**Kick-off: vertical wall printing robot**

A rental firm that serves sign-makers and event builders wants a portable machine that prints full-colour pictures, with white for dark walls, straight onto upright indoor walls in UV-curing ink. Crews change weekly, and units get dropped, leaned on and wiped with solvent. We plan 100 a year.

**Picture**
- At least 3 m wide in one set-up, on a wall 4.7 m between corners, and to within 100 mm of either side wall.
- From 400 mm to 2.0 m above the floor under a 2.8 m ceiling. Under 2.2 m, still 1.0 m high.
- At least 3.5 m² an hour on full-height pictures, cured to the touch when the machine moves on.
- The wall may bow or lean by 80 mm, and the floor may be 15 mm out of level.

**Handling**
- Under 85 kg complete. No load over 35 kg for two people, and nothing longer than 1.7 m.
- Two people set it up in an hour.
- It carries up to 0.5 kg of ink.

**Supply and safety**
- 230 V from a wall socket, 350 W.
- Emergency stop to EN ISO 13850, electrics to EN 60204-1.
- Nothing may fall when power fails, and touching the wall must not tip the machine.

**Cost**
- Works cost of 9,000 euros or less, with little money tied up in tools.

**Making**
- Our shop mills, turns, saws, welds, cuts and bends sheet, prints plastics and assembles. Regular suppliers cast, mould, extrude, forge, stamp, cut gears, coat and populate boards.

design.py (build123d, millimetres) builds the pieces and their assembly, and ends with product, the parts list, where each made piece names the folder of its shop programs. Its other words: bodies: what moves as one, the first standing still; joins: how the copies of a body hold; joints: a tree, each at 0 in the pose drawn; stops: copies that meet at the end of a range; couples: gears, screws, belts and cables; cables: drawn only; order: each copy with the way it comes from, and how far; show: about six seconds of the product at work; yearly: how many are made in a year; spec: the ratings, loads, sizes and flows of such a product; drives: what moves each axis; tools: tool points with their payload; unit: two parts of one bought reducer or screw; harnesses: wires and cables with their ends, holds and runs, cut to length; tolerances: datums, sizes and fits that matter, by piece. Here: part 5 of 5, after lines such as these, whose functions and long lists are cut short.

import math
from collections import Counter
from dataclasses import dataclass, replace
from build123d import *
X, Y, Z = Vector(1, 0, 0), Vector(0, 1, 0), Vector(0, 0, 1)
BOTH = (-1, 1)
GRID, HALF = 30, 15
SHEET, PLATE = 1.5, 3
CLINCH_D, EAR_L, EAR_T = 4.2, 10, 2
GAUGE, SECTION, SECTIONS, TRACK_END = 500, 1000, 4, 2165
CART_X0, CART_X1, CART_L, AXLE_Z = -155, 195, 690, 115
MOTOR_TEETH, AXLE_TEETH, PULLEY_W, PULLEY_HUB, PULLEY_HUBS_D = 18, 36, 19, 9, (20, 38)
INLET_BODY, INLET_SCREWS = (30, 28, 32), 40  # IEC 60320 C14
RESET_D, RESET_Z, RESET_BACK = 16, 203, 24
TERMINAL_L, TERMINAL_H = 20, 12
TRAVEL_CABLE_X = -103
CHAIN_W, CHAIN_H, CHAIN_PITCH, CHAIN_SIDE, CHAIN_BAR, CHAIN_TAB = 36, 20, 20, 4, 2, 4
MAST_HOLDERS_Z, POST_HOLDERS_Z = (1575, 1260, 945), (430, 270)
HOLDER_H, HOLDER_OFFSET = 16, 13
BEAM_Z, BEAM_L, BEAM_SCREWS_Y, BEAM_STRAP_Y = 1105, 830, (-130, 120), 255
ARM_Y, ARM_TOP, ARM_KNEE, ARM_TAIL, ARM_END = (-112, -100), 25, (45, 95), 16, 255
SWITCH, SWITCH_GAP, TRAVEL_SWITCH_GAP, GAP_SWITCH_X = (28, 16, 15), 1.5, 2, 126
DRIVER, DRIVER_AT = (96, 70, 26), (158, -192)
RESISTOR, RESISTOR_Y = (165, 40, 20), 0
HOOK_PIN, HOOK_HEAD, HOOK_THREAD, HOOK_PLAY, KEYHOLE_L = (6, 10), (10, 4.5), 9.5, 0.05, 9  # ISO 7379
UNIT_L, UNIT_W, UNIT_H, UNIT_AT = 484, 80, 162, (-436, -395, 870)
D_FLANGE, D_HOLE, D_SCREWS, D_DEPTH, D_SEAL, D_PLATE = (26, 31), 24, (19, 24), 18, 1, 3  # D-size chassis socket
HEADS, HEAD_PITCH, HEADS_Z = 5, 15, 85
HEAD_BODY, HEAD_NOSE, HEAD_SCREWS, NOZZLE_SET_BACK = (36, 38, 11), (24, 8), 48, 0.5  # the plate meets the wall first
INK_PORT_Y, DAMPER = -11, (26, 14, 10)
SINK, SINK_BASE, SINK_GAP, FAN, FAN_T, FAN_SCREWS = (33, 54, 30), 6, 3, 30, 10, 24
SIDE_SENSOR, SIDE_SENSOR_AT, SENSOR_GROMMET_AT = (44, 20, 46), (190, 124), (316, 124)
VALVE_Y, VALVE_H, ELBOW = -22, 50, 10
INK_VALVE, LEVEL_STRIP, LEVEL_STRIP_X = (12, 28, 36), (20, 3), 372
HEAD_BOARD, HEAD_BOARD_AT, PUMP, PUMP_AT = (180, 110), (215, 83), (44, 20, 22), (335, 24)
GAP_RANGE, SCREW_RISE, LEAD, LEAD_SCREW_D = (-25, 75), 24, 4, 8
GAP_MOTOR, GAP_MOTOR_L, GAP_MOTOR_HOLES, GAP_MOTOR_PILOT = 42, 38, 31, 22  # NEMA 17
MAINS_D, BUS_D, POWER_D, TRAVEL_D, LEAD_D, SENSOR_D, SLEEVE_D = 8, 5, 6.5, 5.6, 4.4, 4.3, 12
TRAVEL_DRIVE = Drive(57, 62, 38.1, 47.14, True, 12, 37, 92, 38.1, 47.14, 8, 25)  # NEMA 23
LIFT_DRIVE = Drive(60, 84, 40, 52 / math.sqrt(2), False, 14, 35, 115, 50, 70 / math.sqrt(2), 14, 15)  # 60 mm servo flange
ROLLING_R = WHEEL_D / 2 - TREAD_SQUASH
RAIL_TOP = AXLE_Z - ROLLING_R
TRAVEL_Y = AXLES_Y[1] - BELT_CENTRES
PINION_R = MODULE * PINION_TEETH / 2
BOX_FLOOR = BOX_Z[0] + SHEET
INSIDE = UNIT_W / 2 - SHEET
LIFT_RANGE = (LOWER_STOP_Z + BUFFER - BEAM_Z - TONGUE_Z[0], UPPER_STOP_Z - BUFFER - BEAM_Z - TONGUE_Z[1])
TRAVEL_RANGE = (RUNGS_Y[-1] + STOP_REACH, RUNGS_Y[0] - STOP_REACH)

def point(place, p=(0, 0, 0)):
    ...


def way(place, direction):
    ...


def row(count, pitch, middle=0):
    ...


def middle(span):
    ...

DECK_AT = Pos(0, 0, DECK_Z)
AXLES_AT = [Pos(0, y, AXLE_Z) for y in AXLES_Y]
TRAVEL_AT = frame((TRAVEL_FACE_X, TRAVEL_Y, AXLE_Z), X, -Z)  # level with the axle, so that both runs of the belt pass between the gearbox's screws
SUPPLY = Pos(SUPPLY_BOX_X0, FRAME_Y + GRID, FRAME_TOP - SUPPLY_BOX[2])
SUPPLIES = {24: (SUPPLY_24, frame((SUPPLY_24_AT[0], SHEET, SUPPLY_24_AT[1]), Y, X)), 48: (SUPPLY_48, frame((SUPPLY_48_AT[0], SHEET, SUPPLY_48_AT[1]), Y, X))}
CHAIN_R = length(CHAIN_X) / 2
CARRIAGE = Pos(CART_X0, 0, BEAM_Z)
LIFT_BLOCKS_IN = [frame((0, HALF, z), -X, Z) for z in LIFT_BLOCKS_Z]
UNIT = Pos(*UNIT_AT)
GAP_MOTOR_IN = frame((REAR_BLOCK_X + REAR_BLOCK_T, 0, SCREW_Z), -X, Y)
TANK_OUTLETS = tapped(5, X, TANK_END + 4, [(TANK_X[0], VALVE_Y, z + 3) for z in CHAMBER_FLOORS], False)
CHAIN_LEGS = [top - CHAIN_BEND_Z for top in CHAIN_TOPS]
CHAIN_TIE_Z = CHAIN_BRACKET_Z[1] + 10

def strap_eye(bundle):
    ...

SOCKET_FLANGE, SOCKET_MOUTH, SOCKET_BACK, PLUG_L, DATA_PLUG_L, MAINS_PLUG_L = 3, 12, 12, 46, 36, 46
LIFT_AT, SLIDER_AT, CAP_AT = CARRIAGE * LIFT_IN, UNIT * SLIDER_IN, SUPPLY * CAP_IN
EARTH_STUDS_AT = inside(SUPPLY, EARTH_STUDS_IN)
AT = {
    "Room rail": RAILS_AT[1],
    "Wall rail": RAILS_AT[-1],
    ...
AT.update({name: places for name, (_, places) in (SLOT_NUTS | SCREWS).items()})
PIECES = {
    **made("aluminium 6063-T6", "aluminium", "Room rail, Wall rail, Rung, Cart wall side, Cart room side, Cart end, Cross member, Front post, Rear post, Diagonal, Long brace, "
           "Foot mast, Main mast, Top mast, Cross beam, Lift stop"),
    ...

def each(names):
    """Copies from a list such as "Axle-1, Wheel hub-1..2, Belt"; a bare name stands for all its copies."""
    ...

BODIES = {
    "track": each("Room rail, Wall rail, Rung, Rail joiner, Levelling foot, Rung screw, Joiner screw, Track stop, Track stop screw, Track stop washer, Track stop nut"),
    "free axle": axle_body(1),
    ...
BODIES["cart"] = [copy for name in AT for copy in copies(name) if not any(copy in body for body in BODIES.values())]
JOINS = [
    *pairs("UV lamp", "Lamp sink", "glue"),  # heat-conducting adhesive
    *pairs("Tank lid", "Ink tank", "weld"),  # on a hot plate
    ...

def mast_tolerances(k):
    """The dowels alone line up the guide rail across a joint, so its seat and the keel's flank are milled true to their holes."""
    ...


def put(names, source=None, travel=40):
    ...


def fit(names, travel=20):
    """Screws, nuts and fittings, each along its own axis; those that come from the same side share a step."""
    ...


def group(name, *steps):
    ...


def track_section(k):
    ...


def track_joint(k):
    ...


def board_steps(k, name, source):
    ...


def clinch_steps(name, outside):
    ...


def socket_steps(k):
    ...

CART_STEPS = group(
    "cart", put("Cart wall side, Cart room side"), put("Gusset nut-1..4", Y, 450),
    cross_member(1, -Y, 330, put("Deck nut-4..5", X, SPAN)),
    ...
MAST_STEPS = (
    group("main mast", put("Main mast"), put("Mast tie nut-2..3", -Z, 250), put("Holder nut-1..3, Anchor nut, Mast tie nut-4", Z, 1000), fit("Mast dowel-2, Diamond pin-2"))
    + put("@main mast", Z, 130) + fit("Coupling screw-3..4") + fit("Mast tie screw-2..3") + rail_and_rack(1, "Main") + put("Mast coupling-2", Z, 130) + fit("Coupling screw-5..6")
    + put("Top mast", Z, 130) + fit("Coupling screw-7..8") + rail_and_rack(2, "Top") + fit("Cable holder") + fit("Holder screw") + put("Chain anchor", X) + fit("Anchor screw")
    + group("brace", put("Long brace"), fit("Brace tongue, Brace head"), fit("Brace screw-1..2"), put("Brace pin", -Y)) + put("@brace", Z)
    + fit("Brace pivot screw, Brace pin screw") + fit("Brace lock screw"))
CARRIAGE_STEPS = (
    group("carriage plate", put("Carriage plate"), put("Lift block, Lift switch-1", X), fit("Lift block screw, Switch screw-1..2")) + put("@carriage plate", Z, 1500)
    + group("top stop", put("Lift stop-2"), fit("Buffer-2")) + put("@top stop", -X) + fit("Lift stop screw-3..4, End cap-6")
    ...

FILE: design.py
UNIT_STEPS = group(
    "print unit", put("Unit tray"), clinch_steps("Tray", -Z), socket_steps(2), board_steps(3, "Head", Z),
    fit("Red seal, Black seal, Grommet-3"), fit("Data socket", 25), put("Socket plate", -X, 20), fit("Data socket screw"),
    put("Air pump", Z, 170), fit("Tray stud nut"), put("Side sensor", Y), fit("Sensor screw"),
    group("roof", put("Spine"), put("Nose beam", -Z), fit("Nose beam screw-1..4"), put("Gap guide rail, Gap switch-1", Z), fit("Gap guide screw, Switch screw-3..4"),
          group("slider", put("Slider"), put("Gap block", -Z), fit("Gap block screw"), fit("Lead nut"), fit("Lead nut screw"), fit("Hook pin")),
          group("gap drive", put("Rear block"), put("Gap motor, Lead screw", X, 230), fit("Gap motor screw")),
          put("@slider", -X, 200), put("@gap drive", X, 230), fit("End block screw-1..2"),
          group("front block", put("Front block"), put("Screw bearing outer, Screw bearing inner", X)), put("@front block", -X), fit("End block screw-3..4"),
          group("tank", put("Ink tank"), fit("Vent plug", 30), put("Tank lid", -Y), fit("Hose elbow, Ink valve"), put("Level strip", Y), fit("Level strip screw")),
          put("@tank", -Z), fit("Tank screw"), fit("Fill valve"), fit("Valve cap"),
          put("Cable post", Z), put("Cable strap-2", Z), fit("Cable post screw")),
    put("@roof", Z, 180), fit("Tray screw-3..6"),
    group("nose", put("Head plate"), put("Print head, Head heater, Nose sensor", X), fit("Head screw"), put("Damper, Sink spacer", X),
          put("Lamp sink", X), fit("Sink screw"), put("UV lamp, Drip pad", -X), fit("Lamp fan"), fit("Fan screw")),
    put("@nose", -X, 90), fit("Nose beam screw-5..8, Tray screw-1..2"),
    [{"put": each("Roof strip"), "path": [-X * 6, Z * 40]}], fit("Roof screw"), put("Near panel", -Y), put("Side cover", -Y), put("Tank door", -Y), fit("Panel screw"))

ORDER = (track_section(1) + put("@track section 1") + sum(map(track_joint, range(1, SECTIONS)), [])
         + put("Track stop", Z) + fit("Track stop screw") + fit("Track stop washer", 11) + fit("Track stop nut", 10)
         + CART_STEPS + put("@cart", Z) + MAST_STEPS + CARRIAGE_STEPS + UNIT_STEPS
         + [{"put": ["@print unit"], "path": [X * KEYHOLE_L, Y * 16, -Z * 60]}] + fit("Slider screw") + fit("Plug, Outlet plug, Data plug, Mains plug"))


# ---------------------------------------------------------------- Wiring
#
# Rails    230 V, 4 A fuse in the inlet: both supplies; it stays in the supply box, which is earthed at a stud of its own,
#          and a second stud bonds the supplies and the lid
#          48 V, 7.3 A, motor supply: through F1 (8 A), an inrush limiter, K1 and K2 to the lift driver and, through F4 (3 A), to the travel motor
#          24 V, 2.3 A, logic supply, through F2 (3 A): boards, heads, heater, fans, sensors, and the encoders of lift and travel, which keep their place through a stop
#          LAMP, 24 V, 2.2 A, through F3 (3 A), K1 and K2: both lamps, pump, ink valves, the gap motor's driver, and the lift driver's enable and brake
#          3.3 V, 1 A, a converter each on the control board and the head board
# Stop     each of its two contacts feeds one of the force-guided relays K1 and K2 ("Stop"), which hold themselves; either cuts all three drives and the lamps,
#          shuts the ink valves and lets the brake fall in. Both processors read LAMP
# Reset    after a stop or a loss of power the relays pull in only when this button is pressed and let go, and only if both had dropped out ("Reset")
# Bus      CAN, ended with 120 ohm on the head board and by the travel motor's own resistor
# Travel   driver and encoder in the motor ("Travel motor"); a switch for each end on its limit inputs ("Near limit", "Far limit"); the far one is home
# Lift     motor, brake, encoder and resistor on the servo driver ("Lift motor", "Lift encoder", "Braking resistor"); home switch on control board J6 ("Lift home")
# Gap      motor on the A4988, head board J12 ("Gap motor"); home switch on J13 ("Gap home"); distance sensors on J10 and J11
# Ink      purge pump on head board J14 ("Pump"), valves on J17 ("Ink valves"), level sensor on J18 ("Ink level")
# Fans     on head board J15 and J16 ("Lower fan", "Upper fan"); they start with the lamps, and run on after a stop

def on(copy, by, place, at, out, row=None, **more):
    return {"on": copy, "by": by, "at": point(place, at), "out": way(place, out), **({"row": way(place, row)} if row else {}), **more}


def place_of(copy):
    name, _, number = copy.rpartition("-")
    return AT[name][int(number) - 1]


def own(copy, by, at, out, row=None, **more):
    """An end that is given in its piece's coordinates."""
    return on(copy, by, place_of(copy), at, out, row, **more)


def header(board, ref, **more):
    return {"board": f"{board} board-1", "ref": ref, **more}


def hold(how, copy, at, along):
    return {**({"by": how, "on": copy} if how == "tape" else {how: copy}), "at": point(place_of(copy), at), "along": way(place_of(copy), along)}


def via(place, *points):
    return [point(place, p) for p in points]


def cores(listed, amps=0.1):
    """Cores from a list such as "+24V 1 1 red, GND 2 3 black": net, pin at each end, colour."""
    return [[*core.split(), amps] for core in listed.split(", ")]


def wires(a, b, size, listed, amps=0.1):
    return [[net, f"{a}.{first}", f"{b}.{second}", f"{size} {colour}", amps] for net, first, second, colour, _ in cores(listed)]


def cable(kind, d, a, b, listed, amps=0.1):
    return {"kind": kind, "d": d, "from": a, "to": b, "cores": cores(listed, amps)}


def lead(name, after, a, b, run, size, listed, amps=0.1, cover=None):
    """Wires from one end to one other; `run` is the free length and the points on the way."""
    route = ["a", *run, "b"]
    return {"name": name, "after": after, "ends": {"a": a, "b": b}, "runs": [{"via": route, "cover": cover} if cover else route], "wires": wires("a", "b", size, listed, amps)}


def hose(name, a, b, run):
    return {"name": name, "after": UNIT_OPEN, "ends": {"a": a, "b": b}, "runs": [["a", *run, "b"]], "cables": [{"kind": "black PE hose", "d": 4, "from": "a", "to": "b"}]}


def socket_back(copy):
    return own(copy, "solder", (0, 0, -D_DEPTH if "Data" in copy else -SOCKET_BACK), -Z, X, pitch=2.6)


def plugged(socket, plug, by, **more):
    return own(socket, by, (0, 0, DATA_PLUG_L if "Data" in plug else PLUG_L), Z, drawn=plug, **more)


def terminals(volts, end):
    size, place = SUPPLIES[volts]
    return on({24: "Logic supply-1", 48: "Motor supply-1"}[volts], "ferrule", SUPPLY * place, (end * (size[0] - TERMINAL_L) / 2, 0, TERMINAL_H), Z, Y, pitch=8)


def earth_ring(k, out):
    return {"on": f"Earth stud-{k}", "by": "ring M4", "at": point(EARTH_STUDS_AT[k - 1], (0, 0, SHEET)), "out": out, "row": way(EARTH_STUDS_AT[k - 1], Z)}


def on_driver(by, x, y, row):
    return own("Servo driver-1", by, (x, y, DRIVER[2]), Z, row)


def travel_back(by, x, y, row=None, **more):
    return own("Travel motor-1", by, (x, y, -TRAVEL_DRIVE.gear_length - TRAVEL_DRIVE.motor_length), -Z, row, **more)


def switch_cable(board, net):
    return cable("black 3x0.25 cable", SENSOR_D, board, "switch", f"+24V 1 1 brown, GND 2 3 blue, {net} 3 4 black")

def limit_lead(k, name, run):
    ends = {"switch": own(f"Travel switch-{k}", "lead", (-SWITCH[0] / 2, 0, SWITCH[2] / 2), -X), "motor": travel_back("JST XH 3", 8, 19 * BOTH[k - 1], X, keyed=BY_REACH)}
    return {"name": f"{name} limit", "after": "Hub screw-1", "ends": ends, "runs": [["switch", *run, "motor"]], "cables": [switch_cable("motor", name.upper())]}


def on_holder(k, bundle):
    return hold("tie", f"Cable holder-{k}", (HOLDER_OFFSET, 0, HOLDER_H + bundle / 2), -Y if k <= len(MAST_HOLDERS_Z) else Y)


SUPPLY_OPEN, BOX_OPEN, UNIT_OPEN = "Supply box screw-1", "Box floor screw-1", "Roof screw-1"  # the last steps before each cover goes on
FINE, MEDIUM, HEAVY = "AWG24 silicone", "AWG22 silicone", "AWG18 silicone"
BY_REACH = "colour, and a length that reaches its own socket only"
POWER_CORES = "+48V 1 1 brown, GND 2 3 blue, +24V 3 2 white, LAMP 4 4 black"
BUS_CORES = "CANH 1 4 white, CANL 2 5 blue, GND 3 3 black"  # the socket's pins follow CiA 303
MAST_BUNDLE = BUS_D + POWER_D
# The mast's power plug fits the unit's socket too: pins 2 to 4 are alike on both, and pin 1, its 48 V, stays empty on the unit.
UNIT_LEADS = {"power": "LAMP 1 4 black, +24V 2 2 white, GND 3 3 blue", "bus": "CANH 5 4 white, CANL 6 5 blue",
              "data": "DATA_A 7 1 white, DATA_B 8 2 brown, GND 9 3 black", "fire": "FIRE_A 10 1 white, FIRE_B 11 2 brown, GND 12 3 black"}
UNIT_SOCKETS = {"power": "Power socket-2", "bus": "Bus socket-2", "data": "Data socket-1", "fire": "Data socket-2"}
# The mains lead goes on outside the product, where the operator trails it over the rail and the floor: body, place, direction.
TRAILING_LEAD = [["cart", (170, -390, 154), (0.15, -0.9, -0.4)], ["cart", (200, -480, 95), (0.45, -0.8, -0.4)], ["cart", (290, -545, 66), (0.95, 0, -0.25)],
                 ["track", (394, -213, MAINS_D / 2), (0.12, 1, 0)], ["track", (536, 235, MAINS_D / 2), (0.5, 0.85, 0)], ["track", (800, 490, MAINS_D / 2), (0.95, 0.3, 0)]]

HARNESSES = [
    {"name": "Mains lead",
     "ends": {"plug": own("Mains inlet-1", "C13", (0, 0, MAINS_PLUG_L), Z, drawn="Mains plug-1"),
              "wall": {"by": "open", "body": "cart", "at": TRAILING_LEAD[0][1], "out": -Vector(TRAILING_LEAD[0][2])}},
     "holds": {"strap": hold("by", "Mains strap-1", strap_eye(MAINS_D), -Y)},
     "runs": [["plug", 855, [282, 130, 470], [240, 125, 260], [236, -54, 175], [190, -220, 180], "strap", 62, "wall"]],
     "cables": [cable("orange 3x1.0 mains cable", MAINS_D, "plug", "wall", "L 1 1 brown, N 2 2 blue, PE 3 3 green-yellow", 2)]},
    {"name": "Mains", "after": SUPPLY_OPEN,
     "ends": {"inlet": own("Mains inlet-1", "spade 4.8", (0, 7, -INLET_BODY[0]), -Z, X, pitch=14), "logic": terminals(24, 1), "motor": terminals(48, 1),
              "box": earth_ring(2, Z), "lid": earth_ring(3, -Z)},
     "runs": [*({"via": run, "cover": "sleeve"} for run in (["inlet", 65, "logic"], ["logic", 110, *via(SUPPLY, (228, 50, 68)), "motor"])),
              ["box", 105, *via(SUPPLY, (272, 20, 122), (254, 42, 114)), "motor"], ["box", 150, *via(SUPPLY, (290, 16, 116), (298, 34, 92), (290, 56, 84)), "lid"]],
     "wires": [*(wire for a, b in (("inlet", "logic"), ("logic", "motor")) for wire in wires(a, b, "0.75 mm2", "L 1 1 brown, N 2 2 blue", 2)),  # twin ferrules
               *(["PE", a, b, "0.75 mm2 green-yellow"] for a, b in (("box.1", "motor.3"), ("motor.3", "logic.3"), ("box.1", "lid.1")))]},  # the box's ring is one for 2.5 mm2
    lead("Earth", SUPPLY_OPEN, own("Mains inlet-1", "spade 4.8", (0, -7, -INLET_BODY[0]), -Z, X), earth_ring(1, Z), [65, *via(SUPPLY, (250, 22, 45))], "1.0 mm2", "PE 1 1 green-yellow"),
    {"name": "Supplies", "after": SUPPLY_OPEN,
     "ends": {"board": header("Power", "J1"), "logic": terminals(24, -1), "motor": terminals(48, -1)},
     "runs": [["board", 105, *via(SUPPLY, (68, 52, 125)), "motor"], ["board", 165, *via(SUPPLY, (85, 56, 120), (60, 48, 55)), "logic"]],
     "wires": wires("board", "motor", HEAVY, "IN_48V 3 1 orange, GND 1 2 black", 6) + wires("board", "logic", HEAVY, "IN_24V 4 1 red, GND 2 2 black", 3.5)},
    lead("Stop", SUPPLY_OPEN, header("Power", "J2"), own("Stop contacts-1", "ferrule", (0, 0, -42), -Z, Y, pitch=8), [60], MEDIUM,
         "+24V 1 1 red, STOP_A 2 2 yellow, +24V 3 3 red, STOP_B 4 4 white"),
    lead("Reset", SUPPLY_OPEN, header("Power", "J6"), own("Reset button-1", "solder", (0, 0, -RESET_BACK), -Z, Y, pitch=4), [85], MEDIUM, "CHARGE 1 1 red, STORE 2 2 yellow, PULSE 3 3 white"),
    lead("Supply power socket", SUPPLY_OPEN, header("Power", "J4"), socket_back("Power outlet-1"), [60, *via(SUPPLY, (88, 46, 186))], HEAVY, POWER_CORES, 5),
    lead("Supply bus socket", SUPPLY_OPEN, header("Power", "J5"), socket_back("Bus outlet-1"), [60, *via(SUPPLY, (54, 38, 184))], FINE, BUS_CORES, cover="twisted"),
    {"name": "Travel motor", "after": SUPPLY_OPEN,
     "ends": {"board": header("Power", "J3", fitted_in_place=True), "motor": travel_back("lead", 12, 0)},
     "holds": {"upper": on_holder(4, TRAVEL_D), "lower": on_holder(5, TRAVEL_D)},
     "runs": [["board", 315, *via(SUPPLY, (45, 58, 148), (17, 40, 100), (17, 35, 10), (17, 35, -10)), "upper", 162, "lower",
               213, *via(DECK_AT, *[(TRAVEL_CABLE_X, TRAVEL_Y, z) for z in (10, -8)]), "motor"]],
     "cables": [cable("black 5x0.34 cable", TRAVEL_D, "board", "motor", "TRAVEL_48V 1 1 brown, GND 2 2 black, +24V 3 3 grey, CANH 4 4 white, CANL 5 5 blue", 2)]},
    limit_lead(1, "Near", [215, [-35, -215, 86], "near", 142, "middle", 142, "far", 80])
    | {"holds": {name: hold("tape", "Cart wall side-1", (-9, -GRID - SENSOR_D / 2, CART_L / 2 + y), Z) for name, y in zip(("near", "middle", "far"), row(3, 140, -20))}},
    limit_lead(2, "Far", [180, [-45, 240, 80], [-100, 212, 90]]),
    {"name": "Mast",
     "ends": {"bus out": plugged("Bus outlet-1", "Outlet plug-1", "M12 5"), "power out": plugged("Power outlet-1", "Outlet plug-2", "M12 power"),
              "bus in": plugged("Bus socket-1", "Plug-1", "M12 5"), "power in": plugged("Power socket-1", "Plug-2", "M12 power")},
     "holds": {"top": on_holder(1, MAST_BUNDLE), "middle": on_holder(2, MAST_BUNDLE), "low": on_holder(3, MAST_BUNDLE),
               "fixed": hold("tie", "Energy chain-1", (CHAIN_TAB - CHAIN_R + (MAST_BUNDLE - CHAIN_H) / 2, 0, CHAIN_LEGS[0] + 6), -Z),
               "moving": hold("tie", "Chain end-1", (-CHAIN_TAB - MAST_BUNDLE / 2, 0, CHAIN_TIE_Z), -Z),
               "fork": {"at": point(CARRIAGE, (372, -10, 105)), "along": [0.65, -0.2, 0.7], "body": "carriage"}},
     "runs": [["bus out", 197, "low"], ["power out", 211, "low"], ["low", 317, "middle", 317, "top", 205, [-124, 47, 1650], [-110, 30, 1686], [-103, 14, 1692], "fixed"],
              {"via": ["fixed", 1910, "moving"], "chain": True, "in": "Energy chain-1"}, ["moving", 120, "fork"],
              ["fork", 325, *via(CARRIAGE, (440, -42, 141), (474, -65, 106), (452, -90, 37)), "bus in"],
              ["fork", 340, *via(CARRIAGE, (440, -45, 123), (481, -70, 58), (453, -90, -4)), "power in"]],
     "cables": [cable("violet 2x2x0.25 screened chain cable", BUS_D, "bus out", "bus in", "CANH 4 4 white, CANL 5 5 blue, GND 3 3 black"),
                cable("grey 4x1.0 chain cable", POWER_D, "power out", "power in", "+48V 1 1 brown, GND 3 3 blue, +24V 2 2 white, LAMP 4 4 black", 5)]},
    lead("Carriage power socket", BOX_OPEN, header("Control", "J1"), socket_back("Power socket-1"), [85, *via(CARRIAGE, (274, -115, -8))], HEAVY, POWER_CORES, 5),
    lead("Carriage bus socket", BOX_OPEN, header("Control", "J2"), socket_back("Bus socket-1"), [100, *via(CARRIAGE, (286, -130, 5))], FINE, BUS_CORES, cover="twisted"),
    lead("Driver power", BOX_OPEN, header("Control", "J3"), on_driver("JST VH 2", 32, 6, Y), [75, *via(CARRIAGE, (210, -176, -2))], HEAVY, "+48V 1 1 orange, GND 2 2 black", 5),
    lead("Driver signals", BOX_OPEN, header("Control", "J4"), on_driver("JST XH 7", 32, -18, Y), [70, *via(CARRIAGE, (210, -204, -6))], FINE,
         "+24V 1 1 red, GND 2 2 black, CANH 3 3 white, CANL 4 4 blue, COUNT_A 5 5 yellow, COUNT_B 6 6 green, LAMP 7 7 violet", 0.4),
    lead("Braking resistor", BOX_OPEN, on_driver("JST XH 2", 30, 26, X), own("Braking resistor-1", "lead", (EAR_L - RESISTOR[0] / 2, 0, 12), -X, Y),
         [200, *via(CARRIAGE, (180, -140, 12), (130, -108, 10), (92, -108, 10)), "arm", 195, *via(CARRIAGE, (10, -124, 28), (-45, -124, 40), (-76, -110, 20))],
         MEDIUM, "+48V 1 1 orange, CHOPPER 2 2 white", 2.2, "sleeve") | {"holds": {"arm": hold("tape", "Carriage arm-1", (45, ARM_Y[0] - 1.8, 5), -X)}},
    lead("Lift motor", BOX_OPEN, on_driver("Mini-Fit 2x3", -24, 20, X), own("Lift motor-1", "lead", (-LIFT_DRIVE.side / 2, -12, -124), -X, Z), [100], "AWG20 silicone",
         "U 1 1 red, V 2 2 white, W 3 3 black, BRAKE 4 4 yellow, GND 5 5 blue", 4),
    lead("Lift encoder", BOX_OPEN, on_driver("JST PH 4", 10, 20, X), own("Lift motor-1", "lead", (-LIFT_DRIVE.side / 2, -12, -172), -X, Z), [105], FINE,
         "+5V 1 1 red, GND 2 2 black, ANGLE_A 3 3 white, ANGLE_B 4 4 blue", cover="twisted"),
    {"name": "Lift home", "after": BOX_OPEN,
     "ends": {"board": header("Control", "J6"), "switch": own("Lift switch-1", "lead", (-SWITCH[0] / 2, 0, 4), -X)},
     "holds": {"far": hold("tape", "Cross beam-1", (8, -GRID - SENSOR_D / 2, BEAM_L / 2 + 30), -Z), "near": hold("tape", "Cross beam-1", (8, -GRID - SENSOR_D / 2, BEAM_L / 2 - 60), -Z),
               "arm": hold("tape", "Carriage arm-1", (39, middle(ARM_Y), ARM_TOP + SENSOR_D / 2), X),
               "tail": hold("tape", "Carriage arm-1", (150, middle(ARM_Y), BOX_FLOOR + ARM_TAIL + SENSOR_D / 2), X)},
     "runs": [["switch", 98, *via(CARRIAGE, (-30, 80, 46)), "far", 92, "near", 120, *via(CARRIAGE, (-28, -100, 39), (12, -106, 34)), "arm",
               141, *via(CARRIAGE, (54, -106, 25), (100, -106, -20)), "tail", 140, *via(CARRIAGE, (190, -112, -22), (218, -150, -12)), "board"]],
     "cables": [switch_cable("board", "HOME")]},
    {"name": "Panel", "after": BOX_OPEN,
     "ends": {"board": header("Control", "J7"), "button": own("Start button-1", "solder", (0, 0, -22), -Z, X, pitch=5), "pilot": own("Pilot lamp-1", "lead", (0, 0, -12), -Z, X)},
     "runs": [["board", 50, *via(CARRIAGE, (284, -198, -18)), "button"], ["board", 70, "pilot"]],
     "wires": wires("board", "button", FINE, "START 1 1 white, GND 2 2 black") + wires("board", "pilot", FINE, "PILOT 3 1 red, GND 4 2 black")},
    {"name": "Aerial", "after": BOX_OPEN,
     "ends": {"radio": own("Control board-1", "U.FL", (7.5, -29.5, 5), Z, exit=-Y), "aerial": own("Aerial-1", "lead", (0, 0, -9), -Z)},
     "runs": [["radio", 110, *via(CARRIAGE, (264, -228, -20), (285, -210, 5)), "aerial"]], "cables": [{"kind": "coax", "d": 1.13, "from": "radio", "to": "aerial"}]},
    {"name": "Beam", "after": BOX_OPEN,
     "ends": {"board": header("Control", "J5", fitted_in_place=True),
              **{name: plugged(UNIT_SOCKETS[name], plug, by, after=plug, keyed="coding and colour") for name, plug, by in (
                  ("power", "Plug-4", "M12 power"), ("bus", "Plug-3", "M12 5"), ("data", "Data plug-1", "push-pull"), ("fire", "Data plug-2", "push-pull"))}},
     "holds": {"beam": hold("by", "Cable strap-1", strap_eye(SLEEVE_D), -Y), "unit": hold("by", "Cable strap-2", strap_eye(SLEEVE_D), -Y) | {"after": "Slider screw-1"},
               "rise": hold("by", "Cable strap-3", strap_eye(SLEEVE_D), Y),
               "fork": {"at": point(UNIT, (505, -3, 197)), "along": [1, 0, -0.2], "body": "print unit"}},
     "runs": [{"via": ["board", 525, *via(CARRIAGE, (212, -136, 8), (150, -138, -24), (108, -138, -28), (90, -138, -28), (25, -142, -95), (-35, -150, -125), (-65, -195, -65)), "beam",
                       100, "rise", 400, *via(CARRIAGE, (-55, -375, 80), (10, -395, 90), (110, -398, -5)), "unit", 41, "fork"], "cover": "braid"},
              *(["fork", long, *via(UNIT, turn), name] for name, long, turn in (("data", 185, (586, -14, 162)), ("fire", 235, (594, -14, 118)),
                                                                                ("bus", 260, (594, -8, 80)), ("power", 240, (580, 14, 85))))],
     "cables": [cable("grey 4x0.34 robot cable" if name == "power" else "black 2x2x0.14 screened robot cable", LEAD_D, "board", name, listed, 2.5 if name == "power" else 0.1)
                for name, listed in UNIT_LEADS.items()]},
    {"name": "Unit sockets", "after": "Tray stud nut-1",
     "ends": {"board": header("Head", "J1"), **{name: socket_back(socket) for name, socket in UNIT_SOCKETS.items()}},
     "holds": {"wall": hold("tape", "Unit tray-1", (425, INSIDE - 3, 50), X)},
     "runs": [["board", 175, *via(UNIT, (290, 0, 66), (318, 24, 60), (370, 33, 52)), "wall"], ["wall", 65, "power"], ["wall", 95, *via(UNIT, (458, 20, 36), (461, -4, 26)), "bus"],
              ["wall", 135, *via(UNIT, (459, 26, 90), (459, 0, 128)), "data"], ["wall", 90, *via(UNIT, (459, 18, 58), (459, -5, 68)), "fire"]],
     "wires": [wire for name, listed in UNIT_LEADS.items() for wire in wires("board", name, *((MEDIUM, listed, 2.5) if name == "power" else (FINE, listed)))]},
    *(lead(f"Head {k}", UNIT_OPEN, header("Head", f"J{k + 1}", keyed="its colour"), own(f"Print head-{k}", "JST PH 6", (HEAD_BODY[0], 9, 0), X, Y, keyed="its colour"), [113], FINE,
           f"+24V 1 1 red, GND 2 2 black, +3V3 3 3 orange, CLOCK 4 4 yellow, LATCH 5 5 green, DOTS{k} 6 6 blue") for k in range(1, HEADS + 1)),
    lead("Lower lamp", UNIT_OPEN, header("Head", "J7", keyed=BY_REACH, fitted_in_place=True), own("UV lamp-1", "lead", (0, 0, 0), X, Y, pitch=1.4),
         [155, *via(UNIT, (55, 0, 24))], FINE, "LAMP 1 1 violet, LOWER 2 2 white", 0.75, "sleeve"),
    lead("Upper lamp", UNIT_OPEN, header("Head", "J8", keyed=BY_REACH, fitted_in_place=True), own("UV lamp-2", "lead", (0, 0, 0), X, Y, pitch=1.4),
         [185, *via(UNIT, (140, 0, 146), (90, 0, 148), (55, 0, 174))], FINE, "LAMP 1 1 violet, UPPER 2 2 white", 0.75, "sleeve"),
    *(lead(f"{name} fan", UNIT_OPEN, header("Head", ref), own(f"Lamp fan-{k}", "lead", (FAN / 2, 0, FAN_T / 2), X, Y), run, FINE, "+24V 1 1 red, FANS 2 2 black")
      for k, name, ref, run in ((1, "Lower", "J15", [120]), (2, "Upper", "J16", [150, *via(UNIT, (135, -10, 142), (88, -14, 147), (68, -27, 168))]))),
    lead("Heater", UNIT_OPEN, header("Head", "J9"), own("Head heater-1", "lead", (8, 5, 0), X, Y), [190, *via(UNIT, (126, 18, 70), (112, 18, 120), (75, 5, 130))], FINE,
         "+24V 1 1 red, HEAT 2 2 white, WARMTH 4 3 yellow, GND 5 4 black", 1, "sleeve"),
    lead("Nose sensor", UNIT_OPEN, header("Head", "J10", keyed=BY_REACH), own("Nose sensor-1", "lead", (26, 0, 0), X, Y), [155, *via(UNIT, (145, -5, 135))], FINE,
         "+24V 1 1 brown, GND 2 2 blue, NOSE 3 3 black"),
    lead("Side sensor", UNIT_OPEN, header("Head", "J11", keyed=BY_REACH, fitted_in_place=True), own("Side sensor-1", "lead", (SIDE_SENSOR[0] / 2, 15, 0), X, Z),
         [125, *via(UNIT, (300, 4, 116), (316, 30, 124), (314, 46, 124)), "wall", 66], FINE, "+24V 1 1 brown, GND 2 2 blue, SIDE 3 3 black", cover="sleeve")
    | {"holds": {"wall": hold("tape", "Unit tray-1", (272, UNIT_W / 2 + 1.5, SENSOR_GROMMET_AT[1]), -X)}},
    lead("Gap motor", UNIT_OPEN, header("Head", "J12", keyed=BY_REACH, fitted_in_place=True), own("Gap motor-1", "lead", (12, 6, -GAP_MOTOR_L), -Z, X),
         [165, *via(UNIT, (305, 4, 136), (360, 24, 138), (378, 26, 152), (378, 26, 165))], FINE, "GAP_1B 1 1 green, GAP_1A 2 2 black, GAP_2A 3 3 red, GAP_2B 4 4 blue", 0.3, "sleeve"),
    lead("Gap home", UNIT_OPEN, header("Head", "J13", fitted_in_place=True), own("Gap switch-1", "lead", (SWITCH[0] / 2, 0, 11), X, Y),
         [105, *via(UNIT, (185, 8, 134), (166, 26, 152), (166, 26, 163))], FINE, "+24V 1 1 brown, GND 2 2 blue, GAP_HOME 3 3 black", cover="sleeve"),
    lead("Pump", UNIT_OPEN, header("Head", "J14"), own("Air pump-1", "lead", (-12, 0, 14), -X, Y), [65, *via(UNIT, (296, 6, 26))], FINE, "LAMP 1 1 violet, PUMP 2 2 black", 0.15),
    {"name": "Ink valves", "after": UNIT_OPEN,
     "ends": {"board": header("Head", "J17"),
              **{f"valve{k}": on(f"Ink valve-{k}", "lead", UNIT, Vector(p) + (4 - INK_VALVE[1], INK_VALVE[0] / 2, 0), Y, Z) for k, p in enumerate(TANK_OUTLETS.places, 1)}},
     "runs": [["board", 90, f"valve{k}"] for k in range(1, HEADS + 1)],
     "wires": [wire for k in range(1, HEADS + 1) for wire in wires("board", f"valve{k}", FINE, f"LAMP {2 * k - 1} 1 violet, VALVE{k} {2 * k} 2 white")]},
    lead("Ink level", UNIT_OPEN, header("Head", "J18"), own("Level strip-1", "lead", (-LEVEL_STRIP[0] / 2, LEVEL_STRIP[1] / 2, 30), -X, Z), [100], FINE,
         "+3V3 1 1 orange, GND 2 2 black, SDA 3 3 white, SCL 4 4 yellow"),
    *(hose(f"Ink {k}", own(f"Ink valve-{k}", "fitting", (0, 0, INK_VALVE[2]), Z), own(f"Damper-{k}", "fitting", (DAMPER[0], 0, 0), X), [225]) for k in range(1, HEADS + 1)),
    hose("Air", own("Hose elbow-1", "fitting", (ELBOW, 0, ELBOW), X), own("Air pump-1", "fitting", (0, 0, PUMP[2]), Z), [125]),
]


# ---------------------------------------------------------------- The product

def joint(name, kind, on, moves, at, axis, **more):
    return {"name": name, "type": kind, "on": on, "moves": moves, "at": at.position, "axis": axis, **more}


SWATH, PASSES = 17, 8  # a head's width, and the interlaced strokes that print it
STEP = SWATH / PASSES  # each stroke gives 35 mJ/cm2 a lamp, so the last drops get 320 before the lamps have moved on, and the first 810
product = {
    "name": "Vertical wall printing robot",
    "yearly": 100,
    "pieces": PIECES,
    "bodies": BODIES,
    "joins": JOINS,
    "tolerances": {f"{name} mast": mast_tolerances(k) for k, name in enumerate(("Foot", "Main", "Top"))},
    "joints": [
        joint("travel", "slide", "track", "cart", Pos(0, 0, RAIL_TOP), Y, range=TRAVEL_RANGE, lifts_off=True),
        joint("lift", "slide", "cart", "carriage", CARRIAGE * LIFT_BLOCKS_IN[1], Z, range=LIFT_RANGE),
        joint("gap", "slide", "carriage", "print unit", SLIDER_AT, X, range=GAP_RANGE),
        joint("free axle", "hinge", "cart", "free axle", AXLES_AT[0], X),
        joint("driven axle", "hinge", "cart", "driven axle", AXLES_AT[1], X),
        joint("travel output", "hinge", "cart", "travel output", TRAVEL_AT, X),
        joint("travel rotor", "hinge", "cart", "travel rotor", TRAVEL_AT, X),
        joint("pinion", "hinge", "carriage", "pinion", LIFT_AT, X),
        joint("lift rotor", "hinge", "carriage", "lift rotor", LIFT_AT, X),
        joint("lead screw", "hinge", "print unit", "lead screw", UNIT * GAP_MOTOR_IN, X),
    ],
    "couples": [  # the wheels run on all lengths of rail and the pinion on all three racks; each couple names one
        {"follows": "free axle", "drive": "travel", "ratio": -math.degrees(1 / ROLLING_R), "between": ["Wheel tread-2", "Room rail-3"], "friction": True},
        {"follows": "driven axle", "drive": "travel", "ratio": -math.degrees(1 / ROLLING_R), "between": ["Wheel tread-4", "Room rail-2"], "friction": True},
        {"follows": "travel output", "drive": "driven axle", "ratio": AXLE_TEETH / MOTOR_TEETH, "between": ["Motor pulley-1", "Axle pulley-1"], "belt": "Belt-1"},
        {"follows": "travel rotor", "drive": "travel output", "ratio": TRAVEL_DRIVE.ratio, "between": ["Travel sun-1", "Travel output-1"], "unit": True},
        {"follows": "pinion", "drive": "lift", "ratio": -math.degrees(1 / PINION_R), "between": ["Pinion-1", "Main rack-1"]},
        {"follows": "lift rotor", "drive": "pinion", "ratio": LIFT_DRIVE.ratio, "between": ["Lift sun-1", "Lift output-1"], "unit": True},
        {"follows": "lead screw", "drive": "gap", "ratio": 360 / LEAD, "between": ["Lead screw-1", "Lead nut-1"], "unit": True},
    ],
    "stops": [
        {"joint": "travel", "at": TRAVEL_RANGE[0], "between": ["Stop dog-1", "Track stop-1"]},
        {"joint": "travel", "at": TRAVEL_RANGE[1], "between": ["Stop dog-2", "Track stop-2"]},
        {"joint": "lift", "at": LIFT_RANGE[0], "between": ["Carriage plate-1", "Buffer-1"]},
        {"joint": "lift", "at": LIFT_RANGE[1], "between": ["Carriage plate-1", "Buffer-2"]},
        {"joint": "gap", "at": GAP_RANGE[0], "between": ["Rear block-1", "Slider-1"]},
        {"joint": "gap", "at": GAP_RANGE[1], "between": ["Front block-1", "Slider-1"]},
    ],
    "drives": [
        {"joint": "travel", "by": ["Travel motor-1", "Travel rotor-1"], "rated": 100, "peak": 140, "speed": 100},  # the treads' grip is the limit
        {"joint": "lift", "by": ["Lift motor-1", "Lift rotor-1"], "rated": 270, "peak": 380, "speed": 600, "brake": True},  # 0.64 Nm x 15 x 0.89 on the pinion's radius, at 2730 rpm
        # The driver's 0.3 A give 0.1 Nm on a lead of 4, at 38%: against the wall the motor stalls, under the 81 N that would tip the machine.
        {"joint": "gap", "by": ["Gap motor-1", "Lead screw-1"], "rated": 40, "peak": 60, "speed": 20},
    ],
    "tools": [{"on": "Print head-3", "at": point(UNIT, (NOZZLE_SET_BACK, 0, HEADS_Z)), "payload_kg": 0.5}],  # an allowance; the ink in tank and hoses weighs 0.22 kg
    "order": ORDER,
    "harnesses": HARNESSES,
    "cables": [{"d": MAINS_D, "finish": "#e8701e rubber", "through": TRAILING_LEAD}],  # the rest of the mains lead, which goes on to a wall socket
    "show": [
        {"move": {"gap": 60}, "seconds": 0.4},
        {"move": {"travel": 200, "lift": -300}, "seconds": 1.1},
        {"move": {"gap": -15}, "seconds": 0.5},
        {"move": {"lift": 300}, "seconds": 1.1},
        {"move": {"travel": 200 + STEP}, "seconds": 0.2},
        {"move": {"lift": -300, "gap": -10}, "seconds": 1.1},
        {"move": {"travel": 200 + 2 * STEP}, "seconds": 0.2},
        {"move": {"lift": 300, "gap": -15}, "seconds": 1.1},
        {"move": {"travel": 0, "lift": 0, "gap": 0}, "seconds": 1},
    ],
    "spec": {"grams": 68000, "volts": 230, "watts": 350, "hot": {"Head heater-1": 45, "Braking resistor-1": 55}},  # the mass is an estimate: 52 kg and 16 kg of track
}
